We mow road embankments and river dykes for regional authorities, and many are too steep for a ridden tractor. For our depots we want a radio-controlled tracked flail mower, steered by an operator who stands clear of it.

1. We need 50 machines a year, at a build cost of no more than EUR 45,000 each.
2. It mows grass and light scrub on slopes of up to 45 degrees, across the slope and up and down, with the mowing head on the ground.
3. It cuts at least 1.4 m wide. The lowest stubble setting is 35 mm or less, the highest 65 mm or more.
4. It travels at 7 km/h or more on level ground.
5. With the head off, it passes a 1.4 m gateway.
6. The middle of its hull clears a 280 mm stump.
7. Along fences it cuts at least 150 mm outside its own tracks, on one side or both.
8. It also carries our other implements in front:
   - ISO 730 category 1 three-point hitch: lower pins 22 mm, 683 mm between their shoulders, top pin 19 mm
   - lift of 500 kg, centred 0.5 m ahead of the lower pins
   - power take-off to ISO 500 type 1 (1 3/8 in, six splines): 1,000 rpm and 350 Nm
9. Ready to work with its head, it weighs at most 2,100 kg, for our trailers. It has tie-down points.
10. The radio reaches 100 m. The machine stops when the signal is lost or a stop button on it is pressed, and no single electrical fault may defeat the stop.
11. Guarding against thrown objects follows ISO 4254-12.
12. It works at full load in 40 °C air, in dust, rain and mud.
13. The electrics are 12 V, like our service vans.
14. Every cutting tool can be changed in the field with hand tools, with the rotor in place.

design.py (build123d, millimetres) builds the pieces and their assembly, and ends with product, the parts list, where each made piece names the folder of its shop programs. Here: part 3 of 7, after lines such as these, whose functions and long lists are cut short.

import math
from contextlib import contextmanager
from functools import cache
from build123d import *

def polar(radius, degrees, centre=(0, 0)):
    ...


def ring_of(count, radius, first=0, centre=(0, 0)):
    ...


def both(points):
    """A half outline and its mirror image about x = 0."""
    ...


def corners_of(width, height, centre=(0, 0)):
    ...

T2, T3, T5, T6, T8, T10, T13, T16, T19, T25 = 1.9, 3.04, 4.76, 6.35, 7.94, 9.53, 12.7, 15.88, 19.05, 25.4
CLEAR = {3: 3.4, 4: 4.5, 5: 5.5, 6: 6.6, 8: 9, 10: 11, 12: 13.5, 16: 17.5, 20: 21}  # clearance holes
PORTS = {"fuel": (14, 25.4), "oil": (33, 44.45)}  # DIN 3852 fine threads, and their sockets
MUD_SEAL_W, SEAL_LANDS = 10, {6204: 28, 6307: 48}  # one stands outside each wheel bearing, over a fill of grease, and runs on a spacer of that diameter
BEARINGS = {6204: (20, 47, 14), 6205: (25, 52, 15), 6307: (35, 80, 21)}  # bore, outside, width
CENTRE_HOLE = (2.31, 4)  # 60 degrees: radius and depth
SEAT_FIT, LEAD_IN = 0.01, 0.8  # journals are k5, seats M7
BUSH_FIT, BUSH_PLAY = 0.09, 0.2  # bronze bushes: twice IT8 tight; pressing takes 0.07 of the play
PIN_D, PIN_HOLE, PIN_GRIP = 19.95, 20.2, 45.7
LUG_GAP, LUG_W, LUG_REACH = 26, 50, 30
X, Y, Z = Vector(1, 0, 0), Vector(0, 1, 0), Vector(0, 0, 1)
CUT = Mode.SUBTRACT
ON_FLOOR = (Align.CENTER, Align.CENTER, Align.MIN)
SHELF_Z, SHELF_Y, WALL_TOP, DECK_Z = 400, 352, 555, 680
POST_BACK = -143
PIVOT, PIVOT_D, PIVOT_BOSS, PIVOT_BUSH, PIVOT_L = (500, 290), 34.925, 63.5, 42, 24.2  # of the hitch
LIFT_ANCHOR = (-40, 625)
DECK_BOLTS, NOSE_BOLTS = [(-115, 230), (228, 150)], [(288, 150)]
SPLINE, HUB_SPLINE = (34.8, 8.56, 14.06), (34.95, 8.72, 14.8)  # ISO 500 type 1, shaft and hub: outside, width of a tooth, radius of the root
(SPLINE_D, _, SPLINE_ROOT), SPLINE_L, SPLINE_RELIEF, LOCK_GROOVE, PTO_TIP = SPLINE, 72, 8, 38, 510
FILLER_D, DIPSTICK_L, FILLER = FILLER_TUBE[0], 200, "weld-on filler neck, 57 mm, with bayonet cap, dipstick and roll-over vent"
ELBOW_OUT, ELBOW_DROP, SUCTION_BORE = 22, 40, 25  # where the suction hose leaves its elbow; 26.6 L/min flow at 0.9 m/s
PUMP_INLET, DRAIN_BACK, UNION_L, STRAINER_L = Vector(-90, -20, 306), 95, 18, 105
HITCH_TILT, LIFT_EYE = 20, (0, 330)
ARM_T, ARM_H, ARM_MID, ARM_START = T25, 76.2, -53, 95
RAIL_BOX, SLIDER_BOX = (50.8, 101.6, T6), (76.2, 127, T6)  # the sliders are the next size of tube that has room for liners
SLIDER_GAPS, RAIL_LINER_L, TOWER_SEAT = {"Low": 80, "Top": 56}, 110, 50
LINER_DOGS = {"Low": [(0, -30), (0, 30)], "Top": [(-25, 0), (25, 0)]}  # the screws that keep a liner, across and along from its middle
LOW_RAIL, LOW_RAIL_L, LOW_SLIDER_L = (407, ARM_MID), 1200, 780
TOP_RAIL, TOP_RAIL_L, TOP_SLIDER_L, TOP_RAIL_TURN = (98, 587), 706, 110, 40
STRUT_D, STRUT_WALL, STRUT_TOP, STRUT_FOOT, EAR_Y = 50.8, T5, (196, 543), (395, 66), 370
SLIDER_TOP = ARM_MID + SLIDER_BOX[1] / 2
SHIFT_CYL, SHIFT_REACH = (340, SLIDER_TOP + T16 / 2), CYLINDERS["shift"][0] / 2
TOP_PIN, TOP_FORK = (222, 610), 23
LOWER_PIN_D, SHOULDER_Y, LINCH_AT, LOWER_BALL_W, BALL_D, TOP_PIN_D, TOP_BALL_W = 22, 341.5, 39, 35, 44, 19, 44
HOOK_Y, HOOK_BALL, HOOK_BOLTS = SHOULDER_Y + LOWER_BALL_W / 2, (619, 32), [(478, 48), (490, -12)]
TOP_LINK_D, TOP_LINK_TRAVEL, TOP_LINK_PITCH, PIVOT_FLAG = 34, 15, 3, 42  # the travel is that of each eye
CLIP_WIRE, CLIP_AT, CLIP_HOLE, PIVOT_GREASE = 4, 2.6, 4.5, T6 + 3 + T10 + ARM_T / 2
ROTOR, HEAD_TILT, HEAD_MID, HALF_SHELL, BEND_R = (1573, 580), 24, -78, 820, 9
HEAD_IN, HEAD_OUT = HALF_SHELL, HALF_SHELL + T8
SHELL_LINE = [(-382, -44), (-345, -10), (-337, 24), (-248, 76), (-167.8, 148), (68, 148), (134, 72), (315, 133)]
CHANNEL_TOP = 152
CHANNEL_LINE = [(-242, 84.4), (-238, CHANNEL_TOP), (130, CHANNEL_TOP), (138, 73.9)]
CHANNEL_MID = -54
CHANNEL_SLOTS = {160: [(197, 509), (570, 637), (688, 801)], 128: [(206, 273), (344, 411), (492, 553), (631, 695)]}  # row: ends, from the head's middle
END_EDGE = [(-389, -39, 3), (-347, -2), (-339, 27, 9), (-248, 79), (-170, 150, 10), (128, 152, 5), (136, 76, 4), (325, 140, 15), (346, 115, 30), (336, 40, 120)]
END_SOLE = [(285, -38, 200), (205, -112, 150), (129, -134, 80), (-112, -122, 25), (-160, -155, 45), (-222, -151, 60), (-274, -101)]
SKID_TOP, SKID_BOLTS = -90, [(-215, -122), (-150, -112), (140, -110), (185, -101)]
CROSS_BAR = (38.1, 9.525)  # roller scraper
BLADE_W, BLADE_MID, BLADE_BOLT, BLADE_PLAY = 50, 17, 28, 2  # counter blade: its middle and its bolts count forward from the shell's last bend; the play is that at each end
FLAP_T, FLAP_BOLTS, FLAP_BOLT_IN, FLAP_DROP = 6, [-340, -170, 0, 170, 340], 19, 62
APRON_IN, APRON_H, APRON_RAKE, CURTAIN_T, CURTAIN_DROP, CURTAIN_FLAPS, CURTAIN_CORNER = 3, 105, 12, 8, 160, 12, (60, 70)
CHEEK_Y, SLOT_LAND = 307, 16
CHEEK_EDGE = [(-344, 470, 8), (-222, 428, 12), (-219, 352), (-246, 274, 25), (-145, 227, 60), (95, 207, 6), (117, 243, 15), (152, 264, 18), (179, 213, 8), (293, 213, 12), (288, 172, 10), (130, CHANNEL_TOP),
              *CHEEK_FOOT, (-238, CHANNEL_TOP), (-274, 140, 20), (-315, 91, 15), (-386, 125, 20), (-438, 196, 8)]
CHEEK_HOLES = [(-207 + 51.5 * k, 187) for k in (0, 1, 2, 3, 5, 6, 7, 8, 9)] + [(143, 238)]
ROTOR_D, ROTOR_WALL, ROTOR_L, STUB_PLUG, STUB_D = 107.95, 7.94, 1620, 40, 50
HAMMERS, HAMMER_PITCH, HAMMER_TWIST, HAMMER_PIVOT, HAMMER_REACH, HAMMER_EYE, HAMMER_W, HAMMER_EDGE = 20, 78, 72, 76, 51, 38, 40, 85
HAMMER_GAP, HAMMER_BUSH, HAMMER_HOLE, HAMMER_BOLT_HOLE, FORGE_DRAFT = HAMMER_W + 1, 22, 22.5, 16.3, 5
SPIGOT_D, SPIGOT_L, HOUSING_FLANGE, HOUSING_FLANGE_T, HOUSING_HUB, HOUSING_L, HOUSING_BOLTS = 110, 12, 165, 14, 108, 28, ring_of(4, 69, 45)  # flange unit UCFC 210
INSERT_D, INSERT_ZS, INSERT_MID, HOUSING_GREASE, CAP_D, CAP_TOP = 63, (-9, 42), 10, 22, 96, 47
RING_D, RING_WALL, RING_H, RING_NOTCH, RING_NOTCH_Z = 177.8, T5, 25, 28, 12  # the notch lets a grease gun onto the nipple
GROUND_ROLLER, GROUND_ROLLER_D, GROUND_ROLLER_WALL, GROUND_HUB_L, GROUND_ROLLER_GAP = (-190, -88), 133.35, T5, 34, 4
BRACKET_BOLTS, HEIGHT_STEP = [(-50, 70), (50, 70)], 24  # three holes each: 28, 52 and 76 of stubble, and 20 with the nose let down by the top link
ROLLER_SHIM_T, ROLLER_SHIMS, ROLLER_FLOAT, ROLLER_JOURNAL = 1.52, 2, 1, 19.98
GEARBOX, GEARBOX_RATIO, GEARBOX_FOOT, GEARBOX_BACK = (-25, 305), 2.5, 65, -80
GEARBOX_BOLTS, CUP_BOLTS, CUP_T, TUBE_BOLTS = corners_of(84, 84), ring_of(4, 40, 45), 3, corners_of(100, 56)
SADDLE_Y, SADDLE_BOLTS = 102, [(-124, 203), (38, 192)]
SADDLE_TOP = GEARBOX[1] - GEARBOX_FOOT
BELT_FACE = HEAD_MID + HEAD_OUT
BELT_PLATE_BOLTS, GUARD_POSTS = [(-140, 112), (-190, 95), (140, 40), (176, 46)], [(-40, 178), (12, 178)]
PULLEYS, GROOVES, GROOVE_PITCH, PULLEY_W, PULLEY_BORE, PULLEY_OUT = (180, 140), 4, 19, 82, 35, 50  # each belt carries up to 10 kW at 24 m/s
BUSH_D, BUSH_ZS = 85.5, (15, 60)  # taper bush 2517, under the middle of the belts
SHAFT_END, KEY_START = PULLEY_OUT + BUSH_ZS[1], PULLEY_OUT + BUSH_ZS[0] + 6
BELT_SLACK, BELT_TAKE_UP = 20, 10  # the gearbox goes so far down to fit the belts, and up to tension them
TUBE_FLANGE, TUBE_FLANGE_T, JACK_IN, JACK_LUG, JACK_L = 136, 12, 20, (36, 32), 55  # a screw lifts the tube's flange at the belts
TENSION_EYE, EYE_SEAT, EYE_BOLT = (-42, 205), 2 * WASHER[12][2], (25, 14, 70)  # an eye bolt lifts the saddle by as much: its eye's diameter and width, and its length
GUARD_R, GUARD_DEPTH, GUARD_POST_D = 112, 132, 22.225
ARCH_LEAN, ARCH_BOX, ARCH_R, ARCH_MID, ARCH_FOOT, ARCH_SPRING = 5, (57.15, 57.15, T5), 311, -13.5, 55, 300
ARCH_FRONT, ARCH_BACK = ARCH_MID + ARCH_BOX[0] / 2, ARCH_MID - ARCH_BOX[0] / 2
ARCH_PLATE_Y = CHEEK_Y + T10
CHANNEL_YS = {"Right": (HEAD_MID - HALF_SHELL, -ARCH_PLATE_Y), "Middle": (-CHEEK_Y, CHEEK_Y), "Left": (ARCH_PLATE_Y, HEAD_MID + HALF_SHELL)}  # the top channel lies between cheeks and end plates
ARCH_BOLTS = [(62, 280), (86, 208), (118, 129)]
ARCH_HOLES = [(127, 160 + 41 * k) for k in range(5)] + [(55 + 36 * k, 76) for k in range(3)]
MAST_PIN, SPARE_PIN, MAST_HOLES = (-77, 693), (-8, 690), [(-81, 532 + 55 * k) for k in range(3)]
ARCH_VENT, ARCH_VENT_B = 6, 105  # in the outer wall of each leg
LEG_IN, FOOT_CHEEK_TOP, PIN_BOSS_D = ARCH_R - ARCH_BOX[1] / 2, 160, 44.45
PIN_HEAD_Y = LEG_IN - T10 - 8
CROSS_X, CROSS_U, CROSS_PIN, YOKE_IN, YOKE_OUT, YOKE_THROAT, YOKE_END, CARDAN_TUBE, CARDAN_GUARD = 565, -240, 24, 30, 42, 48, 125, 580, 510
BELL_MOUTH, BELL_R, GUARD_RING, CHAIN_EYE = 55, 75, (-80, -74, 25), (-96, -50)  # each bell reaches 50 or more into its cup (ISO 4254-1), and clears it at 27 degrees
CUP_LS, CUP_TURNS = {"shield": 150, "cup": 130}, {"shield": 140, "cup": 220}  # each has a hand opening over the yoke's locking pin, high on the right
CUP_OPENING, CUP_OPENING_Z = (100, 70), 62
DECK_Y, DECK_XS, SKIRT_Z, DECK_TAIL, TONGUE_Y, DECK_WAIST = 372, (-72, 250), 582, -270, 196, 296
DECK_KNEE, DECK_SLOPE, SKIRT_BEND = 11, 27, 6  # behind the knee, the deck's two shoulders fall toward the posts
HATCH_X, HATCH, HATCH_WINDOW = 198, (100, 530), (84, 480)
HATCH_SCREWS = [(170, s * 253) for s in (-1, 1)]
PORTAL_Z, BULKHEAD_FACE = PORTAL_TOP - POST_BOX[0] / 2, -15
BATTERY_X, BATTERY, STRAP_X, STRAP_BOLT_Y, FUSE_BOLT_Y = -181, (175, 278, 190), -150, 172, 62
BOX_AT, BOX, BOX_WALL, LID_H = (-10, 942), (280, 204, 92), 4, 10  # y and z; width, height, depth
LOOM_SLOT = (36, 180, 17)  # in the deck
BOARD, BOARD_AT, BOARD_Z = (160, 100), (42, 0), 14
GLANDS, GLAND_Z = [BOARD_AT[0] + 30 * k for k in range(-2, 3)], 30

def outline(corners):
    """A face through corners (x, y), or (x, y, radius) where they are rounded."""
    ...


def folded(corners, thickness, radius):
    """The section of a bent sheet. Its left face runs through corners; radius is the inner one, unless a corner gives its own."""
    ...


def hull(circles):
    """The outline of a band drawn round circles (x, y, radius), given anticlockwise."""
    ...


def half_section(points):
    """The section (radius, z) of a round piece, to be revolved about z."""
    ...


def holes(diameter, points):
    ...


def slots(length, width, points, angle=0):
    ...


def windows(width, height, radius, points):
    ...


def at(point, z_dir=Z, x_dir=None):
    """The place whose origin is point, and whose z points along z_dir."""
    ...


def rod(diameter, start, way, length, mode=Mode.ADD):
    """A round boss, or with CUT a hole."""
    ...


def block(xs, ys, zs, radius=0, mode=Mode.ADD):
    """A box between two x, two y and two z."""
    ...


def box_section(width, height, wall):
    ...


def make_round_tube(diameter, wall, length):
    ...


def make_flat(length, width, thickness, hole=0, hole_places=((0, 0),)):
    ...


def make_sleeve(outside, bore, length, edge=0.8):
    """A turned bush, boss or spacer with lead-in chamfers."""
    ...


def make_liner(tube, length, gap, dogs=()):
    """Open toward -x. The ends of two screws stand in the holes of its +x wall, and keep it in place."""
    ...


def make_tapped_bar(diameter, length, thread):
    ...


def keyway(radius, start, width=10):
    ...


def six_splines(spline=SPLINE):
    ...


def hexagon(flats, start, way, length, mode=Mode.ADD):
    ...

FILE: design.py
def make_tank_union(tank):
    """A weld-in socket for a hose's fitting."""
    thread, outside = PORTS[tank]
    with BuildPart() as union:
        Cylinder(outside / 2, UNION_L, align=ON_FLOOR)
        chamfer(union.edges().filter_by(GeomType.CIRCLE), 0.8)
        rod(thread, (0, 0, 0), Z, UNION_L, CUT)
    return union.part


def make_suction_elbow():
    """Its stud and strainer point to -z, its hose tail to +x."""
    # of the strainer only the cage is drawn, without its gauze
    with BuildPart() as elbow:
        rod(PORTS["oil"][0], (0, 0, 0), -Z, 16)
        rod(SUCTION_BORE + 5, (0, 0, -16), -Z, STRAINER_L)
        for way in (X, Y):
            with BuildSketch(Plane((0, 0, -16 - STRAINER_L / 2), Z, way)):
                SlotOverall(STRAINER_L - 14, 15)
            extrude(amount=SUCTION_BORE, both=True, mode=CUT)
        with BuildSketch():
            RegularPolygon(20.5, 6, major_radius=False)
        extrude(amount=2 * ELBOW_OUT - 2)
        rod(SUCTION_BORE + 6, (0, 0, ELBOW_OUT), X, ELBOW_DROP)
        rod(SUCTION_BORE + 1, (0, 0, ELBOW_OUT + 14), -Z, ELBOW_OUT + 30 + STRAINER_L, CUT)
        rod(SUCTION_BORE, (0, 0, ELBOW_OUT), X, ELBOW_DROP, CUT)
    return elbow.part


def make_drain_plug():
    """With its sealing ring."""
    with BuildPart() as plug:
        revolve(half_section([(0, -12), (7, -12), (7, 0), (9.5, 0), (9.5, 4), (0, 4)]), Axis.Z)
        with BuildSketch():
            RegularPolygon(6.5, 6, major_radius=False)
        extrude(amount=10)
    return plug.part


def make_filler_cap():
    """The neck's top is at z = 0."""
    with BuildPart() as cap:
        revolve(half_section([(0, -DIPSTICK_L), (3, -DIPSTICK_L), (3, 0), (FILLER_D / 2, 0), (FILLER_D / 2, -16), (36, -16), (36, 10, 4), (0, 10)]), Axis.Z)
    return cap.part


# ---------------------------------------------------------------- hitch


def top_rail_point(along, out):
    """A point beside the top rail: along its long side, and out from it toward the top link."""
    return polar(out, TOP_RAIL_TURN, polar(along, TOP_RAIL_TURN - 90, TOP_RAIL))


def make_tower_plate():
    under, relief, half, foot = -RAIL_BOX[0] / 2, -SLIDER_BOX[0] / 2 - 4, TOWER_SEAT / 2, ARM_MID - ARM_H / 2 + 8
    seat = [top_rail_point(a, o) for a, o in ((half, relief), (half, under), (-half, under), (-half, relief), (-72, relief))]
    with BuildPart() as plate:
        with BuildSketch():
            add(outline([(-50, -40, 45), (20, foot, 40), (200, foot, 8), (200, foot + 60, 8), (62, 50, 60), (68, 382), (79, 510), *seat, (-2, 618, 5), (-17, 414), (-36, 330, 40), (-30, 240)]))
            holes(PIVOT_D + 0.25, [(0, 0)])
            holes(PIN_HOLE, [LIFT_EYE])
            holes(8, [(PIVOT_FLAG, 0)])
        extrude(amount=T10)
    return plate.part


def make_lower_arm():
    return make_flat(LOW_RAIL[0] - RAIL_BOX[0] / 2 - ARM_START, ARM_H, ARM_T)


def make_pivot_bush():
    return make_sleeve(PIVOT_BUSH + BUSH_FIT, PIVOT_D + BUSH_PLAY, PIVOT_L, 0.5)


def make_pivot_pin():
    """Greased through its end."""
    length = ARM_T + 2 * T10 + T6 + 5
    with BuildPart() as pin:
        Cylinder(PIVOT_D / 2, length, align=ON_FLOOR)
        chamfer(pin.edges().filter_by(GeomType.CIRCLE), 1)
        rod(6, (0, 0, 0), Z, 8, CUT)
        revolve(half_section([(0, 0), (2.5, 0), (2.5, 36), (0, 37.5)]), Axis.Z, mode=CUT)
        rod(4, (0, 0, PIVOT_GREASE), X, PIVOT_D, CUT)
    return pin.part


def make_pivot_flag():
    """Welded to the pin, it keeps it in and from turning."""
    with BuildPart() as flag:
        with BuildSketch():
            add(hull([(0, 0, 27), (PIVOT_FLAG, 0, 13)]))
            holes(PIVOT_D + 0.25, [(0, 0)])
            holes(CLEAR[8], [(PIVOT_FLAG, 0)])
        extrude(amount=T6)
    return flag.part


def liner_middles(length):
    """Along a slider: a long one has a liner in each end."""
    return sorted({RAIL_LINER_L / 2, length - RAIL_LINER_L / 2})


def dog_holes(rail, length):
    return [(SLIDER_BOX[0] / 2, y, middle + z) for middle in liner_middles(length) for y, z in LINER_DOGS[rail]]


def make_slider(rail, length):
    """A lined box round a rail, open where the rail is held."""
    with BuildPart() as slider:
        with BuildSketch():
            add(box_section(*SLIDER_BOX))
            with Locations((-SLIDER_BOX[0] / 2, 0)):
                Rectangle(3 * SLIDER_BOX[2], SLIDER_GAPS[rail], mode=CUT)
        extrude(amount=length)
        for mouth in dog_holes(rail, length):
            rod(8, mouth, -X, SLIDER_BOX[2], CUT)
    return slider.part


def make_rail_liner(rail):
    return make_liner(SLIDER_BOX, RAIL_LINER_L, SLIDER_GAPS[rail], LINER_DOGS[rail])


def make_rail_cap():
    with BuildPart() as cap:
        with BuildSketch():
            RectangleRounded(RAIL_BOX[0] - 3, RAIL_BOX[1] - 3, 2 * RAIL_BOX[2] - 1.5)
        extrude(amount=T3)
    return cap.part


def make_shift_anchor():
    """It closes the low rail's left end, and is welded all round it."""
    (u, w), back, front = SHIFT_CYL, LOW_RAIL[0] - RAIL_BOX[0] / 2 - 6, LOW_RAIL[0] + RAIL_BOX[0] / 2 + 6
    low, high = ARM_MID - RAIL_BOX[1] / 2 - 6, ARM_MID + RAIL_BOX[1] / 2 + 6
    with BuildPart() as plate:
        extrude(outline([(*corner, 6) for corner in ((back, low), (front, low), (front, high), (u + 30, w + 30), (u - 25, w + 30), (u - 25, w - 28))]), T19)
    return plate.part


def make_shift_lug():
    """Along x from its pin. It lies flat on the slider, so the cylinder pushes in its plane."""
    r, foot = LUG_W / 2, LOW_RAIL[0] + SLIDER_BOX[0] / 2 - 20 - SHIFT_CYL[0]
    with BuildPart() as lug:
        with BuildSketch():
            add(outline([(-r, r, 6), (-r, -r, 6), (22, -r, 8), (46, -55, 8), (foot, -55, 8), (foot, 55, 8), (46, 55, 8), (22, r, 8)]))
            holes(PIN_HOLE, [(0, 0)])
        extrude(amount=T16)
    return lug.part


def make_strut_ear():
    u, w = STRUT_FOOT
    with BuildPart() as ear:
        with BuildSketch():
            add(outline([(u - 23, SLIDER_TOP), (u + 36, SLIDER_TOP), (u + 36, w + 30, 30), (u - 23, w + 30, 20)]))
            holes(CLEAR[16], [STRUT_FOOT])
        extrude(amount=T10)
    return ear.part


def make_strut_foot():
    with BuildPart() as foot:
        with BuildSketch():
            SlotOverall(108, 60)
            holes(16, [(0, 0)])
        extrude(amount=T19)
    return foot.part


def strut_sizes():
    """Its length on the centre line, and the mitre of both ends."""
    run, across = math.dist(STRUT_TOP, STRUT_FOOT), EAR_Y - T10 - T19 - TOP_FORK - T10
    return math.hypot(run, across), math.degrees(math.atan2(run, across))


def make_strut():
    length, mitre = strut_sizes()
    with BuildPart() as strut:
        with BuildSketch(Plane.XY.offset(-STRUT_D)):
            Circle(STRUT_D / 2)
            Circle(STRUT_D / 2 - STRUT_WALL, mode=CUT)
        extrude(amount=length + 2 * STRUT_D)
        normal = Z.rotate(Axis.Y, -mitre)
        split(bisect_by=Plane((0, 0, 0), z_dir=normal))
        split(bisect_by=Plane((0, 0, length), z_dir=-normal))
    return strut.part


def make_top_bracket():
    """It goes round the slider's corner, and backs the whole end of its strut."""
    out, side = SLIDER_BOX[0] / 2, SLIDER_BOX[1] / 2 + 0.3
    with BuildPart() as plate:
        with BuildSketch():
            add(outline([top_rail_point(-10, out), (*top_rail_point(side, out), 2 * SLIDER_BOX[2]), top_rail_point(side, out - 25), (176, 500, 20), (226, 478, 15), (245, 525, 20), (252, 650, 28)]))
            holes(TOP_PIN_D + 0.3, [TOP_PIN])
        extrude(amount=T10)
    return plate.part


def make_hook_shoe():
    face = LOW_RAIL[0] + SLIDER_BOX[0] / 2
    with BuildPart() as shoe:
        with BuildSketch():
            add(outline([(face, -90), (face + 14, -90, 5), (522, -30, 15), (506, 78, 15), (face + 10, 78, 15), (face, -10)]))
            holes(16, HOOK_BOLTS)
        extrude(amount=T19)
    return shoe.part


def make_hook():
    """Category 1 quick hook, with its latch shut over the ball and the ring that pulls it."""
    # the sprung latch is drawn as one with the hook; in use the balls stay on the head's pins and drop in past it
    (u, w), half = HOOK_BALL, T25 / 2
    with BuildPart() as hook:
        with BuildSketch():
            add(outline([(456, -36, 12), (512, -36, 12), (520, 8, 8), (590, -24, 40), (650, 0, 35), (662, 68, 8), (u + 14, w + 36), (u + 14, w), (u - 14, w), (u - 14, w + 40), (588, 110, 25), (535, 122, 20), (507, 72), (456, 72, 12)]))
            holes(BALL_D + 0.3, [HOOK_BALL])
            holes(CLEAR[16], HOOK_BOLTS)
        extrude(amount=half, both=True)
        extrude(outline([(524, 50, 8), (578, 44, 8), (598, 72, 4), (590, 114, 25), (533, 127, 18)]), half + 4, both=True)
        with Locations((538, 139, 0)):
            Torus(16, 3)
    return hook.part


def make_hitch_pin(diameter, grip, centred=False):
    """The head lies below z = 0; the cross hole takes an R-clip."""
    r, tip = diameter / 2 - 0.05, grip + 19
    end = [(CENTRE_HOLE[0], tip), (0, tip - CENTRE_HOLE[1])] if centred else [(0, tip)]
    with BuildPart() as pin:
        revolve(half_section([(0, -8), (r + 4, -8), (r + 5, -7), (r + 5, 0), (r, 0), (r, grip + 14), (r - 3, tip), *end]), Axis.Z)
        rod(CLIP_HOLE, (-diameter, 0, grip + CLIP_AT), X, 2 * diameter, CUT)
    return pin.part


def make_r_clip(pin):
    """Its straight leg lies along x in the cross hole; the other leg grips the pin."""
    grip = (pin + CLIP_WIRE) / 2 + 0.02
    apex, low = grip * math.sqrt(2), CLIP_WIRE + 0.5
    with BuildPart() as clip:
        with BuildLine() as wire:
            FilletPolyline((30, 0), (-48, 0), (-48, 20), (-31, 20), (low - apex, low), (0, apex), (apex - low, low), (27, 13), radius=(9, 9, 6, 3, grip, 3))
        with BuildSketch(Plane((30, 0, 0), z_dir=X)):
            Circle(CLIP_WIRE / 2)
        sweep(path=wire.wire())
    return clip.part


def link_eye(x, way):
    with BuildPart() as eye:
        rod(52, (x, -11, 0), Y, 22)
        rod(30, (x, -TOP_BALL_W / 2, 0), Y, TOP_BALL_W)
        rod(22, (x, 0, 0), X * way, 45)
        rod(TOP_PIN_D + 0.2, (x, -TOP_BALL_W / 2, 0), Y, TOP_BALL_W, CUT)
    return eye.part


def make_top_link_eye(lever):
    """Along x from its pin. The rear one carries the lever that locks the sleeve."""
    with BuildPart() as eye:
        add(link_eye(0, 1))
        rod(22, (40, 0, 0), X, 110)
        if lever:
            with BuildLine(Plane.XZ) as path:
                FilletPolyline((40, 6), (32, 46), (165, 46), (170, 30), radius=8)
            with BuildSketch(Plane(path.line @ 0, z_dir=path.line % 0)):
                Circle(4)
            sweep(path=path.wire())
    return eye.part


def make_top_link_sleeve():
    """Along x from the rear pin; a right-hand thread behind, and a left-hand one ahead."""
    start, end, r = 46 + TOP_LINK_TRAVEL, top_link_length() - 46 - TOP_LINK_TRAVEL, TOP_LINK_D / 2
    with BuildPart() as sleeve:
        revolve(outline([(start, 11.05), (start, 14), (start + 55, r), (end - 55, r), (end, 14), (end, 11.05)]), Axis.X)
    return sleeve.part


def tilted(origin, degrees):
    return Location((origin[0], 0, origin[1]), (0, -degrees, 0))


def lower_pin():
    point = (tilted(PIVOT, HITCH_TILT) * Pos(HOOK_BALL[0], 0, HOOK_BALL[1])).position
    return point.X, point.Z


def top_link_ends():
    return [(tilted(*frame) * Pos(u, 0, w)).position for frame, (u, w) in (((PIVOT, HITCH_TILT), TOP_PIN), ((lower_pin(), ARCH_LEAN), MAST_PIN))]


def top_link_length():
    return math.dist(*top_link_ends())


def lift_at(length):
    """The hitch's angle, from its pose as drawn, at which the lift cylinders are so long."""
    anchor, arm = math.dist(PIVOT, LIFT_ANCHOR), math.hypot(*LIFT_EYE)
    toward = math.degrees(math.atan2(LIFT_ANCHOR[1] - PIVOT[1], LIFT_ANCHOR[0] - PIVOT[0]))
    return toward - math.degrees(math.acos((anchor**2 + arm**2 - length**2) / (2 * anchor * arm))) - 90 - HITCH_TILT


# ---------------------------------------------------------------- flail head


def along(line, distance, out=0):
    """The point so far along a straight line of two points, and out to its left."""
    angle = math.degrees(math.atan2(line[1][1] - line[0][1], line[1][0] - line[0][0]))
    return polar(out, angle + 90, polar(distance, angle, line[0]))


def lip_normal():
    return Vector(along(SHELL_LINE, 0, 1)) - Vector(SHELL_LINE[0])


def nose_normal():
    return Vector(along(SHELL_LINE[-2:], 0, 1)) - Vector(SHELL_LINE[-2])


def blade_bolts():
    """Along the head, from its middle."""
    return [s * HALF_SHELL / 2 + y for s in (-1, 1) for y in FLAP_BOLTS]


def make_shell_half():
    with BuildPart() as shell:
        extrude(folded(SHELL_LINE, T5, BEND_R), HALF_SHELL / 2, both=True)
        for z in FLAP_BOLTS:
            rod(CLEAR[8], (*along(SHELL_LINE, FLAP_BOLT_IN), z), -lip_normal(), T5, CUT)
            rod(CLEAR[10], (*along(SHELL_LINE[-2:], BLADE_BOLT), z), -nose_normal(), T5, CUT)
    return shell.part


def make_flap():
    knee = along(SHELL_LINE, -12, FLAP_T)
    with BuildPart() as flap:
        extrude(folded([polar(FLAP_DROP, 272, knee), knee, along(SHELL_LINE, 40, FLAP_T)], FLAP_T, 10), HALF_SHELL / 2 - 1, both=True)
        for z in FLAP_BOLTS:
            rod(CLEAR[8], (*along(SHELL_LINE, FLAP_BOLT_IN), z), lip_normal(), FLAP_T, CUT)
    return flap.part


def make_flap_strip():
    return make_flat(HALF_SHELL - 2, 36, T3, CLEAR[8], [(x, 0) for x in FLAP_BOLTS])


def apron_place():
    """The middle of its upper rear edge, where it meets the shell: x runs along the head, y down the apron and z forward."""
    u, w = along(SHELL_LINE[-2:], math.dist(*SHELL_LINE[-2:]) - APRON_IN, -T5)
    return at((u, HEAD_MID, w), X.rotate(Axis.Y, APRON_RAKE), -Y)


def curtain_bolts():
    return [(s * HALF_SHELL / 2 + x, APRON_H - FLAP_BOLT_IN) for s in (-1, 1) for x in FLAP_BOLTS]


def make_apron():
    with BuildPart() as apron:
        with BuildSketch():
            Rectangle(2 * HEAD_IN, APRON_H, align=(Align.CENTER, Align.MIN))
            holes(CLEAR[8], curtain_bolts())
        extrude(amount=T5)
    return apron.part


def make_curtain():
    half, hem, (side, rise) = HEAD_IN - 2, APRON_H + CURTAIN_DROP, CURTAIN_CORNER
    with BuildPart() as curtain:
        with BuildSketch():
            add(outline(both([(half, APRON_H - 2 * FLAP_BOLT_IN - 2), (half, hem - rise), (half - side, hem)])))
            holes(CLEAR[8], curtain_bolts())
            with Locations((0, hem)):
                with GridLocations(2 * half / CURTAIN_FLAPS, 0, CURTAIN_FLAPS - 1, 1):
                    SlotOverall(2 * (CURTAIN_DROP - 25), 4, rotation=90, mode=CUT)
        extrude(amount=CURTAIN_T)
    return curtain.part

def make_top_channel(name):
    """Its left end is z = 0. Its slots stop short of the welds."""
    right, left = CHANNEL_YS[name]
    with BuildPart() as channel:
        extrude(folded(CHANNEL_LINE, T3, 6), left - right, dir=Z)
        with BuildSketch(Plane((CHANNEL_MID, CHANNEL_TOP, 0), X, Y)):
            for row, ends in CHANNEL_SLOTS.items():
                for low, high in [*ends, *((-b, -a) for a, b in ends)]:
                    start, end = max(HEAD_MID + low, right + SLOT_LAND), min(HEAD_MID + high, left - SLOT_LAND)
                    if end - start > 20:
                        with Locations(*[(u, (start + end) / 2 - left) for u in (-row, row)]):
                            RectangleRounded(14, end - start, 2)
        extrude(amount=-T3, mode=CUT)
    return channel.part


def roller_bolts(step=0):
    return [(GROUND_ROLLER[0] + u, GROUND_ROLLER[1] + w - step * HEIGHT_STEP) for u, w in BRACKET_BOLTS]


def make_end_plate(side):
    """The rotor's stubs come up through the slot, which the skid closes."""
    with BuildPart() as plate:
        with BuildSketch():
            add(outline(END_EDGE + END_SOLE))
            holes(SPIGOT_D + 0.2, [(0, 0)])
            windows(STUB_D + 2, 160, 1, [(0, -80)])
            if side > 0:
                holes(CLEAR[10], BELT_PLATE_BOLTS)
            holes(8, SKID_BOLTS)
            holes(CLEAR[12], HOUSING_BOLTS + [point for step in range(3) for point in roller_bolts(step)])
        extrude(amount=T8)
    return plate.part


def make_skid():
    with BuildPart() as skid:
        with BuildSketch():
            add(outline([(232, SKID_TOP, 2), (205, -113, 80), *[(u, w - 1, *r) for u, w, *r in END_SOLE[2:-1]], (-287, SKID_TOP, 3)]))
            holes(CLEAR[8], SKID_BOLTS)
        extrude(amount=T6)
    return skid.part


def make_flat_bar(length):
    with BuildPart() as bar:
        Box(*CROSS_BAR, length, align=ON_FLOOR)
    return bar.part


def make_counter_blade():
    """Tapped for its bolts, which come from above the shell."""
    return make_flat(2 * (HEAD_IN - BLADE_PLAY), BLADE_W, T10, 10, [(y, BLADE_MID - BLADE_BOLT) for y in blade_bolts()])


def in_head(a, b):
    """A point of the arch, in the head's sizes."""
    point = (tilted(ROTOR, HEAD_TILT).inverse() * tilted(lower_pin(), ARCH_LEAN) * Pos(a, 0, b)).position
    return point.X, point.Z


def make_cheek():
    with BuildPart() as cheek:
        with BuildSketch():
            add(outline(CHEEK_EDGE))
            holes(CLEAR[12], CHEEK_HOLES)
            holes(CLEAR[16], [in_head(*point) for point in ARCH_BOLTS])
            holes(CLEAR[10], [in_head(*point) for point in ARCH_HOLES[2:4]])
        extrude(amount=T10)
    return cheek.part


def belt_slots(width, points):
    slots(width + BELT_SLACK + BELT_TAKE_UP, width, [(u, w + (BELT_TAKE_UP - BELT_SLACK) / 2) for u, w in points], 90)


def make_gearbox_bracket():
    with BuildPart() as bracket:
        with BuildSketch():
            add(outline([(-189, CHANNEL_TOP), (-189, 193), (-154, 274, 10), (46, 280, 12), (94, 199, 10), (126, 195, 8), (126, CHANNEL_TOP)]))
            belt_slots(CLEAR[12], [*SADDLE_BOLTS, TENSION_EYE])
            holes(CLEAR[12], [(-90, 245), (30, 245)])
            holes(100, [GEARBOX])
        extrude(amount=T8)
    return bracket.part


def make_saddle_bar():
    with BuildPart() as bar:
        with BuildSketch():
            add(outline([(*p, 5) for p in corners_of(212, 60, (-44, SADDLE_TOP - 35))]))
            holes(12, [*SADDLE_BOLTS, TENSION_EYE])
        extrude(amount=T13)
    return bar.part


def make_saddle_plate():
    return make_flat(150, 2 * (SADDLE_Y - 0.2 - T13), T10, CLEAR[12], GEARBOX_BOLTS)


def make_belt_plate():
    with BuildPart() as plate:
        with BuildSketch():
            add(outline([(-209, 333, 20), (-116, 437, 20), (42, 423, 20), (148, 304, 20), (160, 100, 20), (198, 76, 15), (196, 26, 15), (118, 20, 15), (96, 88, 15), (-60, 88), (-209, 72, 8)]))
            belt_slots(72, [GEARBOX])
            belt_slots(CLEAR[10], shifted(TUBE_BOLTS, GEARBOX))
            holes(CLEAR[10], BELT_PLATE_BOLTS + GUARD_POSTS)
        extrude(amount=T8)
    return plate.part


def make_nut_plate():
    """It takes the screws of the gearbox's flange, so that their heads are on the open side of the belt plate."""
    with BuildPart() as plate:
        with BuildSketch():
            Circle(TUBE_FLANGE / 2 + 4)
            holes(72, [(0, 0)])
            holes(10, TUBE_BOLTS)
        extrude(amount=T8)
    return plate.part


def make_jack_lug():
    return make_flat(*JACK_LUG, T13, 12, [(0, JACK_LUG[1] / 2 - JACK_IN)])


def make_tension_lug():
    return make_flat(*JACK_LUG, T13, CLEAR[12], [(0, JACK_LUG[1] / 2 - EYE_SEAT - EYE_BOLT[1] / 2)])


def make_eye_bolt():
    """DIN 444. Along z from its eye, whose hole lies along y."""
    eye, width, length = EYE_BOLT
    with BuildPart() as bolt:
        rod(eye, (0, -width / 2, 0), Y, width)
        rod(12, (0, 0, 0), Z, length)
        rod(12.1, (0, -width / 2, 0), Y, width, CUT)
    return bolt.part


def make_rotor_stub(driven):
    """Along z, with the end plate's outer face at z = 0. Its centre hole carries the rotor while that is welded, straightened and balanced."""
    tube_end, plug, journal = ROTOR_L / 2 - HEAD_OUT, ROTOR_D / 2 - ROTOR_WALL - 0.1, STUB_D / 2 - 0.01
    end, r = (SHAFT_END, PULLEY_BORE / 2) if driven else (INSERT_ZS[1] + 1, journal)
    step = [(journal, PULLEY_OUT - 1), (journal - 1, PULLEY_OUT), (r, PULLEY_OUT, 3)] if driven else []
    with BuildPart() as stub:
        revolve(half_section([(0, tube_end - STUB_PLUG), (plug - 1, tube_end - STUB_PLUG), (plug, tube_end - STUB_PLUG + 1), (plug, tube_end), (journal, tube_end, 3),
                              *step, (r, end - 1), (r - 1, end), (CENTRE_HOLE[0], end), (0, end - CENTRE_HOLE[1])]), Axis.Z)
        if driven:
            keyway(r, KEY_START)
    return stub.part


def make_hammer_lug():
    with BuildPart() as lug:
        with BuildSketch():
            add(outline([(30, -30), (HAMMER_PIVOT + 20, -19, 19), (HAMMER_PIVOT + 20, 19, 19), (30, 30)]))
            holes(ROTOR_D, [(0, 0)])
            holes(HAMMER_BOLT_HOLE, [(HAMMER_PIVOT, 0)])
        extrude(amount=T10)
    return lug.part


def make_hammer_forging():
    """Along x from its eye; the dies part at z = 0, and the edge leads toward +z."""
    eye, half, tip = HAMMER_EYE / 2, HAMMER_W / 2, HAMMER_REACH
    plan = outline([(-30, -half), (22, -half), (42, -HAMMER_EDGE / 2), (70, -HAMMER_EDGE / 2), (70, HAMMER_EDGE / 2), (42, HAMMER_EDGE / 2), (22, half), (-30, half)])
    with BuildPart() as hammer:
        with BuildSketch(Plane.XZ):
            Circle(eye)
            add(outline([(0, -13), (28, -7, 20), (tip - 0.7, -7, 3), (tip, 0), (tip - 2.6, 18.5), (tip - 4.6, 18.5), (36, 7, 8), (28, 7, 10), (0, 13)]))
        extrude(amount=HAMMER_EDGE, both=True)
        add(Solid.extrude_taper(plan, Z * 26, FORGE_DRAFT) + mirror(Solid.extrude_taper(plan, Z * 26, FORGE_DRAFT), Plane.XY, Mode.PRIVATE), mode=Mode.INTERSECT)
    return hammer.part


def make_hammer():
    with BuildPart() as hammer:
        add(make_hammer_forging())
        rod(HAMMER_HOLE, (0, -HAMMER_W, 0), Y, 2 * HAMMER_W, CUT)
    return hammer.part


def make_hammer_bush():
    """The bolt clamps it between the lugs, and the hammer swings on it."""
    return make_sleeve(HAMMER_BUSH, HAMMER_BOLT_HOLE, HAMMER_GAP, 0.5)


def insert_race(play=0):
    """The outside of the insert's inner ring under its balls."""
    r = INSERT_D / 2 + play
    return [(r, INSERT_MID - 5), (r - 2, INSERT_MID - 3), (r - 2, INSERT_MID + 3), (r, INSERT_MID + 5)]


def make_rotor_housing():
    """Along z, with the end plate's outer face at z = 0."""
    # the insert's outer ring, which swivels 2 degrees in its ball seat, is drawn as one with the housing
    spigot, flange, hub, race = SPIGOT_D / 2 - 0.02, HOUSING_FLANGE / 2 - 0.1, HOUSING_HUB / 2, insert_race(0.05)
    with BuildPart() as housing:
        revolve(half_section([(45, -SPIGOT_L), (spigot, -SPIGOT_L), (spigot, 0), (flange, 0), (flange, HOUSING_FLANGE_T), (hub, HOUSING_FLANGE_T), (hub, HOUSING_L, 2), (CAP_D / 2, HOUSING_L),
                              (CAP_D / 2, INSERT_MID + 12), (race[0][0], INSERT_MID + 12), *race[::-1], (race[0][0], INSERT_MID - 12), (45, INSERT_MID - 12)]), Axis.Z)
        for x, y in HOUSING_BOLTS:
            rod(CLEAR[12], (x, y, 0), Z, HOUSING_FLANGE_T, CUT)
        rod(6, (0, hub, HOUSING_GREASE), -Y, 5.6, CUT)
    return housing.part


def make_bearing_insert():
    """The inner ring with its slit collar, which is drawn tight last, so that the rotor is not pinched between the end plates."""
    (low, high), r, bore = INSERT_ZS, INSERT_D / 2, STUB_D / 2 - 0.01
    with BuildPart() as ring:
        revolve(half_section([(bore, low), (r, low), *insert_race(), (r, high - 12), (r + 7, high - 12), (r + 7, high), (bore, high)]), Axis.Z)
        block((0, STUB_D), (-1, 1), (high - 14, high), mode=CUT)
    return ring.part


def make_bearing_cap():
    r, low = CAP_D / 2, INSERT_MID + 12
    with BuildPart() as cap:
        revolve(half_section([(r - 1.5, low), (r, low), (r, CAP_TOP, 5), (0, CAP_TOP), (0, CAP_TOP - 1.5), (r - 1.5, CAP_TOP - 1.5, 3.5)]), Axis.Z)
    return cap.part


def make_guard_ring():
    with BuildPart() as ring:
        add(make_round_tube(RING_D, RING_WALL, RING_H))
        block((-RING_NOTCH / 2, RING_NOTCH / 2), (0, RING_D), (RING_NOTCH_Z, RING_H), mode=CUT)
    return ring.part


def make_ring_face():
    """It lies under the heads of the bearing's screws, and carries the guard ring."""
    with BuildPart() as face:
        with BuildSketch():
            Circle(RING_D / 2 - RING_WALL - 0.1)
            holes(HOUSING_HUB + 2, [(0, 0)])
            Rectangle(RING_NOTCH, RING_D, align=(Align.CENTER, Align.MIN), mode=CUT)
            holes(CLEAR[12], HOUSING_BOLTS)
        extrude(amount=T3)
    return face.part


def make_roller_hub():
    """Its outer face is at z = 0."""
    outside, seat, width = GROUND_ROLLER_D / 2 - GROUND_ROLLER_WALL - 0.1, (BEARINGS[6204][1] - SEAT_FIT) / 2, MUD_SEAL_W + BEARINGS[6204][2]
    with BuildPart() as hub:
        revolve(half_section([(seat + 0.8, 0), (outside, 0), (outside, 1 - GROUND_HUB_L), (outside - 1, -GROUND_HUB_L), (20, -GROUND_HUB_L), (20, -width), (seat, -width), (seat, -0.8)]), Axis.Z)
    return hub.part


def make_roller_stub():
    """Along z from the bracket's inner face."""
    shoulder, land, r = GROUND_ROLLER_GAP + MUD_SEAL_W - ROLLER_FLOAT / 2, SEAL_LANDS[6204] / 2, ROLLER_JOURNAL / 2
    with BuildPart() as stub:
        revolve(half_section([(0, 2 - T10), (12.5, 2 - T10), (12.5, 0), (land, 0), (land, shoulder - 0.8), (land - 0.8, shoulder), (r, shoulder), (r, shoulder + 17), (r - 1, shoulder + 18), (0, shoulder + 18)]), Axis.Z)
    return stub.part


def make_roller_bracket():
    with BuildPart() as bracket:
        with BuildSketch():
            add(hull([(0, 0, 34), (*BRACKET_BOLTS[1], 20), (*BRACKET_BOLTS[0], 20)]))
            holes(25.3, [(0, 0)])
            holes(CLEAR[12], BRACKET_BOLTS)
        extrude(amount=T10)
    return bracket.part


def make_roller_shim():
    with BuildPart() as shim:
        with BuildSketch():
            add(hull([(*point, 20) for point in BRACKET_BOLTS]))
            holes(CLEAR[12], BRACKET_BOLTS)
        extrude(amount=ROLLER_SHIM_T)
    return shim.part


def make_pulley(pitch_d):
    """Grooves SPB. Along z from its inner face."""
    # the slit taper bush and the two set screws that draw it tight on the shaft are drawn as one with the pulley
    top, root, flank, r, (low, high) = pitch_d / 2 + 3.5, pitch_d / 2 - 14, math.tan(math.radians(19)), PULLEY_BORE / 2, BUSH_ZS
    rim = [(radius, z + way * (7 + (radius - pitch_d / 2) * flank)) for z in groove_places() for radius, way in ((top, -1), (root, -1), (root, 1), (top, 1))]
    with BuildPart() as pulley:
        revolve(half_section([(r, low), (root - 8, low), (root - 8, 0), (top - 1, 0), (top, 1), *rim, (top, PULLEY_W - 1), (top - 1, PULLEY_W), (root - 8, PULLEY_W), (root - 8, high), (r, high)]), Axis.Z)
        block((0, r + 3.3), (-5.01, 5.01), (0, PULLEY_W), mode=CUT)
        block((-BUSH_D / 2, 0), (-1, 1), (low, high), mode=CUT)
        for y in (-1, 1):
            hexagon(6, (0, y * (BUSH_D / 2 - 2), high), -Z, 8, CUT)
    return pulley.part


def groove_places():
    return [PULLEY_W / 2 + (k - (GROOVES - 1) / 2) * GROOVE_PITCH for k in range(GROOVES)]


def make_v_belt():
    """Drawn in the head's side view, on its pitch line."""
    path = hull([(0, 0, PULLEYS[1] / 2), (*GEARBOX, PULLEYS[0] / 2)]).outer_wire()
    with BuildPart() as belt:
        section = Plane(path @ 0, (path @ 0).normalized(), path % 0) * outline([(3.5, -8.17), (3.5, 8.17), (-9.5, 3.7), (-9.5, -3.7)])
        sweep(section, path)
    return belt.part


def make_guard_band():
    """Along x from the rotor's axis; rolled, and welded shut."""
    span = math.hypot(*GEARBOX)
    with BuildPart() as band:
        with BuildSketch():
            with Locations((span / 2, 0)):
                SlotCenterToCenter(span, 2 * GUARD_R)
                SlotCenterToCenter(span, 2 * (GUARD_R - T2), mode=CUT)
            with Locations((span / 2, GUARD_R)):
                Rectangle(0.4, 10, mode=CUT)
        extrude(amount=GUARD_DEPTH)
    return band.part


def make_guard_face():
    with BuildPart() as face:
        with BuildSketch():
            add(hull([(0, 0, GUARD_R - 0.5), (*GEARBOX, GUARD_R - 0.5)]))
            holes(CLEAR[10], GUARD_POSTS)
            slots(70, 8, [(-20 - 1.5 * k, 250 + 20 * k) for k in range(5)])
        extrude(amount=T2)
    return face.part


def make_guard_post():
    return make_tapped_bar(GUARD_POST_D, GUARD_DEPTH, 10)


def make_gearbox_housing():
    """The axes cross at its origin: input along x, output along y."""
    flange = BELT_FACE - TUBE_FLANGE_T
    with BuildPart() as housing:
        block((-62, 62), (-60, 70), (-GEARBOX_FOOT, GEARBOX_FOOT), 10)
        rod(104, (GEARBOX_BACK, 0, 0), X, 30)
        rod(96, (50, 0, 0), X, 26)
        revolve(outline([(70, 0), (70, 25), (165, 25, 8), (165, 0)]), Axis.X)
        revolve(outline([(0, -72), (34, -72), (50, -66), (50, 0), (60, 0), (60, 84), (28, 84, 8), (28, flange - 50, 10), (40, flange - 38, 6), (40, flange), (TUBE_FLANGE / 2, flange), (TUBE_FLANGE / 2, BELT_FACE), (35, BELT_FACE),
                         (35, BELT_FACE + HOUSING_L), (0, BELT_FACE + HOUSING_L)]), Axis.Y)
        block((-14, 14), (BELT_FACE - JACK_IN - 12, BELT_FACE), (-TUBE_FLANGE / 2, -30))  # pad for the jack screw
        for x, z in TUBE_BOLTS:
            rod(CLEAR[10], (x, flange, z), Y, TUBE_FLANGE_T, CUT)
        for x, z in ring_of(4, 41, 45):
            rod(13, (x, -60, z), -Y, 15)
        with Locations((0, 0, GEARBOX_FOOT)):
            for d, high in ((26, 12), (16, 68), (24, 40)):
                Cylinder(d / 2, high, align=ON_FLOOR)
        rod(35.1, (GEARBOX_BACK, 0, 0), X, 120, CUT)
        rod(35.1, (0, 19, 0), Y, BELT_FACE + HOUSING_L, CUT)
        rod(35.1, (0, 0, 0), Y, 20, CUT)
        for d, mouth, way, depth in gearbox_threads():
            rod(d, mouth, way, depth + 1, CUT)
    return housing.part


def gearbox_threads():
    return [*((12, (x, y, -GEARBOX_FOOT), Z, 22) for x, y in GEARBOX_BOLTS), *((8, (GEARBOX_BACK, y, z), X, 14) for y, z in CUP_BOLTS)]


def make_gearbox_input():
    """Along z toward the carrier, from where the axes cross."""
    tip = GEARBOX[0] - CROSS_U - YOKE_THROAT - 7
    with BuildPart() as shaft:
        rod(35, (0, 0, -39.8), Z, tip - SPLINE_L + 39.8)
        extrude(Plane.XY.offset(tip - SPLINE_L) * six_splines(), SPLINE_L)
    return shaft.part


def make_gearbox_output():
    """Along z, with the end plate's outer face at z = 0."""
    with BuildPart() as shaft:
        rod(PULLEY_BORE, (0, 0, SHAFT_END), -Z, SHAFT_END + BELT_FACE - 18)
        keyway(PULLEY_BORE / 2, KEY_START)
    return shaft.part


def cup_wall(name, start, end):
    """A layer of a cup's conical wall, between two distances out from its outer face."""
    with BuildPart() as wall:
        revolve(half_section([(88 + start, 0), (88 + end, 0), (100 + end, CUP_LS[name]), (100 + start, CUP_LS[name])]), Axis.Z)
    return wall.part


def cup_opening(name, wider=0, longer=0):
    way = X.rotate(Axis.Z, CUP_TURNS[name])
    with BuildPart() as opening:
        with BuildSketch(Plane((0, 0, CUP_OPENING_Z), Z.cross(way), way)):
            RectangleRounded(CUP_OPENING[0] + 2 * wider, CUP_OPENING[1] + 2 * longer, 12)
        extrude(amount=120)
    return opening.part


def make_guard_cup(name, bolts, breathers=()):
    """Along z from the gearbox that it is bolted to."""
    length = CUP_LS[name]
    with BuildPart() as cup:
        revolve(half_section([(24, 0), (88, 0, 22), (100, length), (100 - CUP_T, length), (88 - CUP_T + 12 * CUP_T / length, CUP_T, 19), (24, CUP_T)]), Axis.Z)
        add(cup_opening(name), mode=CUT)
        for d, points in ((CLEAR[8], bolts), (18, breathers)):
            for x, y in points:
                rod(d, (x, y, 0), Z, CUP_T, CUT)
    return cup.part


def make_cup_cover(name):
    """It is pulled off by its tab; two barbs catch behind the ends of the opening."""
    way = X.rotate(Axis.Z, CUP_TURNS[name])
    with BuildPart() as cover:
        add(cup_wall(name, 0.05, 2) & cup_opening(name, 4, 4))
        add(cup_wall(name, -CUP_T - 1, 1) & cup_opening(name, -0.3, -0.3))
        add(cup_wall(name, -CUP_T - 1.5, -CUP_T - 0.1) & cup_opening(name, -30, 0.5))
        with Locations(at(way * 98 + Z * CUP_OPENING_Z, way, Z)):
            Box(3, 30, 10)
    return cover.part


def make_arch():
    """Drawn in front view, from the lower pins' axis."""
    with BuildPart() as arch:
        with BuildLine() as path:
            Line((-ARCH_R, ARCH_FOOT), (-ARCH_R, ARCH_SPRING))
            ThreePointArc((-ARCH_R, ARCH_SPRING), (0, ARCH_SPRING + ARCH_R), (ARCH_R, ARCH_SPRING))
            Line((ARCH_R, ARCH_SPRING), (ARCH_R, ARCH_FOOT))
        sweep(Plane((-ARCH_R, ARCH_FOOT, 0), X, Y) * box_section(*ARCH_BOX), path.wire())
        for mouth, way in arch_vents():
            rod(ARCH_VENT, mouth, way, ARCH_BOX[2], CUT)
    return arch.part


def arch_vents():
    """The mouth and the inward way of each."""
    return [(Vector(s * (ARCH_R + ARCH_BOX[1] / 2), ARCH_VENT_B), -X * s) for s in (-1, 1)]


def make_foot_cap():
    return make_flat(*ARCH_BOX[:2], T8)


def make_foot_cheek():
    with BuildPart() as cheek:
        with BuildSketch():
            add(outline([(ARCH_BACK + 12, FOOT_CHEEK_TOP, 8), (ARCH_BACK, ARCH_FOOT + 30), (ARCH_BACK, -36, 34), (36, -36, 34), (36, 20, 30), (ARCH_FRONT, ARCH_FOOT + 30), (ARCH_FRONT - 12, FOOT_CHEEK_TOP, 8)]))
            holes(PIN_BOSS_D + 0.3, [(0, 0)])
        extrude(amount=T10)
    return cheek.part


def make_pin_sleeve():
    return make_sleeve(PIN_BOSS_D, LOWER_PIN_D + 0.3, ARCH_PLATE_Y - PIN_HEAD_Y)


def make_arch_plate():
    with BuildPart() as plate:
        with BuildSketch():
            add(outline([(ARCH_FRONT, 350), (150, 350, 12), (150, 47, 25), (48, 47, 12), (30, -32, 28), (-30, -32, 28), (ARCH_BACK, ARCH_FOOT - T8), (ARCH_FRONT, ARCH_FOOT - T8)]))
            holes(LOWER_PIN_D + 0.3, [(0, 0)])
            holes(CLEAR[16], ARCH_BOLTS)
            holes(CLEAR[10], ARCH_HOLES)
        extrude(amount=T10)
    return plate.part


def make_pin_boss():
    return make_sleeve(PIN_BOSS_D, LOWER_PIN_D + 0.2, SHOULDER_Y - 0.3 - ARCH_PLATE_Y - T10)


def make_arch_gusset():
    plate, leg = ARCH_PLATE_Y + T10, ARCH_R + ARCH_BOX[1] / 2
    with BuildPart() as gusset:
        extrude(outline([(-22, leg), (ARCH_FRONT, leg), (ARCH_FRONT, plate), (95, plate), (95, plate + 12, 6), (25, leg + 26, 25), (-22, leg + 26, 14)]), T8)
    return gusset.part


def make_mast_plate():
    seat = ARCH_SPRING + math.sqrt((ARCH_R + ARCH_BOX[1] / 2) ** 2 - TOP_FORK**2)
    with BuildPart() as plate:
        with BuildSketch():
            add(outline([(-110, 720, 18), (40, 725, 22), (56, 688, 22), (ARCH_FRONT + 6, seat), (ARCH_BACK, seat), (ARCH_BACK, 560, 10), (-72, 500, 18), (-114, 515, 22)]))
            holes(TOP_PIN_D + 0.3, [MAST_PIN, SPARE_PIN] + MAST_HOLES)
        extrude(amount=T10)
    return plate.part


def make_mast_gusset():
    """It lies flat behind the arch, and ties a mast plate to it."""
    foot = TOP_FORK + T10
    with BuildPart() as gusset:
        with BuildSketch():
            add(outline([(ARCH_BACK, foot), (ARCH_BACK, foot + 62), (ARCH_BACK - 20, foot + 62, 16), (ARCH_BACK - 58, foot + 24, 16), (ARCH_BACK - 58, foot)]))
        extrude(amount=T8)
    return gusset.part


def make_canister():
    """For the manual. In the arch's sizes, with its foot at y = 0."""
    with BuildPart() as canister:
        revolve(at((63, -26, 254), -Y) * half_section([(0, 0), (43, 0, 6), (43, 105), (47, 105), (47, 132, 10), (0, 132)]), Axis((63, 0, 254), Y))
        block((100, 142), (-40, 0), (226, 299))
        for a, b in ARCH_HOLES[2:4]:
            rod(10, (a, 0, b), -Y, 16, CUT)
    return canister.part


def fork_ears(pin_way):
    """Two ears about a cross at the origin, and their bridge toward -x."""
    with BuildPart() as ears:
        for way in (pin_way, -pin_way):
            with BuildSketch(Plane(way * YOKE_IN, X, way)):
                add(hull([(-YOKE_THROAT - 4, 0, 20), (0, 0, 17)]))
                holes(CROSS_PIN + 0.1, [(0, 0)])
            extrude(amount=YOKE_OUT - YOKE_IN)
        with BuildSketch(Plane(-X * YOKE_THROAT, pin_way, -X)):
            Rectangle(2 * YOKE_IN + 4, 36)
        extrude(amount=16)
    return ears.part


def make_cardan_yoke():
    """Its splined hub, with the locking pin's boss, lies toward -x."""
    with BuildPart() as yoke:
        add(fork_ears(Y))
        rod(54, (-YOKE_THROAT - 4, 0, 0), -X, YOKE_END - YOKE_THROAT - 4)
        rod(16, (CROSS_X - PTO_TIP + LOCK_GROOVE) * -X + Vector(0, -30, 26), Y, 60)
        extrude(Plane(-X * (YOKE_THROAT + 6.5), Y, -X) * six_splines(HUB_SPLINE), YOKE_END, mode=CUT)
    return yoke.part


def make_cardan_cross():
    with BuildPart() as cross:
        for way in (Y, Z):
            rod(CROSS_PIN, -way * YOKE_OUT, way, 2 * YOKE_OUT)
            rod(CROSS_PIN + 4 + way.Y, -way * (YOKE_IN - 0.1), way, 2 * YOKE_IN - 0.2)
    return cross.part


def make_cardan_half(outer):
    """Its profile tube runs toward -x."""
    with BuildPart() as half:
        add(fork_ears(Z))
        rod(54, (-YOKE_THROAT - 4, 0, 0), -X, 30)
        back, front, groove = GUARD_RING
        revolve(outline([(back, groove), (front, groove), (front, 28), (back, 28)]), Axis.X, mode=CUT)
        with BuildSketch(Plane(-X * (YOKE_THROAT + 34), Y, -X)):
            Rectangle(*[36 if outer else 29] * 2)
            Rectangle(*[29.1 if outer else 21] * 2, mode=CUT)
        extrude(amount=CARDAN_TUBE - YOKE_THROAT - 34)
    return half.part


def make_cardan_guard(outer):
    """A ribbed bell and its tube. Its slip ring rides in the groove of the fork's hub, and a chain in its eye holds it still."""
    r, (back, front, groove), (x, z) = 31 if outer else 28.3, GUARD_RING, CHAIN_EYE
    ribs = [(-12, 67.6), (-12, 69.5), (-18, 69.5), (-18, 67), (-39, 64.6), (-39, 66.5), (-45, 66.5), (-45, 64)]
    ring = [(back + 0.1, r + 2), (back + 0.1, groove + 0.05), (front - 0.1, groove + 0.05), (front - 0.1, r + 16)]
    with BuildPart() as guard:
        revolve(outline([(BELL_MOUTH, BELL_R), *ribs, (-86, r + 15), (-100, r), (-CARDAN_GUARD, r), (-CARDAN_GUARD, r - 2.4), (-98, r - 2.4), (-84, r + 2), *ring, (-44, 61.5), (BELL_MOUTH, BELL_R - 2.5)]), Axis.X)
        block((x - 8, x + 12), (-2.5, 2.5), (z - 7, -r - 3))
        rod(7, (x, -2.5, z), Y, 5, CUT)
    return guard.part


# ---------------------------------------------------------------- deck, portal, hood and controls


def make_deck():
    """Drawn in front view; z is the machine's x."""
    top = Plane((0, DECK_Z, 0), Z, Y)
    with BuildPart() as deck:
        extrude(Pos(0, 0, DECK_KNEE) * folded([(-DECK_Y, SKIRT_Z), (-DECK_Y, DECK_Z), (DECK_Y, DECK_Z), (DECK_Y, SKIRT_Z)], T5, SKIRT_BEND), DECK_XS[1] - DECK_KNEE)
        under, fall = DECK_Z - T5, math.tan(math.radians(DECK_SLOPE))
        ear = [(DECK_KNEE, SKIRT_Z), (DECK_KNEE, under - SKIRT_BEND), (DECK_KNEE - SKIRT_BEND / fall, under - SKIRT_BEND), (DECK_XS[0], under - (DECK_KNEE - DECK_XS[0]) * fall), (DECK_XS[0], SKIRT_Z)]
        for s in (-1, 1):
            extrude(Plane((s * DECK_Y, 0, 0), Z, -X) * outline(ear), T5, -X * s)
        half = [(DECK_TAIL, TONGUE_Y, 15), (POST_BACK + 3, TONGUE_Y, 10), (POST_BACK + 3, DECK_WAIST, 5), (DECK_KNEE, DECK_WAIST)]
        extrude(top * outline(half + [(x, -y, *r) for x, y, *r in half[::-1]]), T5, -Y)
        with BuildSketch(top):
            with Locations((HATCH_X, 0)):
                RectangleRounded(*HATCH_WINDOW, 6)
            with Locations(*[(DECK_BOLTS[1][0], s * DECK_BOLTS[1][1]) for s in (-1, 1)]):
                RectangleRounded(40, 40, 8, mode=CUT)  # a tab under each front screw
            with Locations((106, 0)):
                RectangleRounded(28, 380, 8)
            with Locations(*[(x, s * y) for x, y in DECK_BOLTS for s in (-1, 1)]):
                Circle(CLEAR[8] / 2)
            with Locations(*[(STRAP_X, s * STRAP_BOLT_Y) for s in (-1, 1)], *HATCH_SCREWS):
                Circle(4)
            with Locations((BULKHEAD_FACE + GLAND_Z, BOX_AT[0] + BOARD_AT[0])):
                RectangleRounded(*LOOM_SLOT)
        extrude(amount=-T5, mode=CUT)
    return deck.part


def shoulder_length():
    return (DECK_KNEE - DECK_XS[0]) / math.cos(math.radians(DECK_SLOPE)) - 3


def make_deck_shoulder():
    return make_flat(shoulder_length(), DECK_Y - DECK_WAIST, T5)


def make_deck_hatch():
    """It shuts the deck's window, under the deck's two front screws and two of its own."""
    with BuildPart() as hatch:
        with BuildSketch():
            with Locations((HATCH_X, 0)):
                RectangleRounded(*HATCH, 6)
            holes(CLEAR[8], [(DECK_BOLTS[1][0], s * DECK_BOLTS[1][1]) for s in (-1, 1)])
            holes(CLEAR[6], HATCH_SCREWS)
        extrude(amount=T2)
    return hatch.part


def make_nose_cover():
    with BuildPart() as cover:
        with BuildSketch():
            half = [(420, 178, 20), (312, 178, 8), (312, 275, 15), (DECK_XS[1] + 10, 275, 8)]
            add(outline(half + [(x, -y, r) for x, y, r in half[::-1]]))
            holes(CLEAR[8], [(x, s * y) for x, y in NOSE_BOLTS for s in (-1, 1)])
        extrude(amount=T3)
    return cover.part
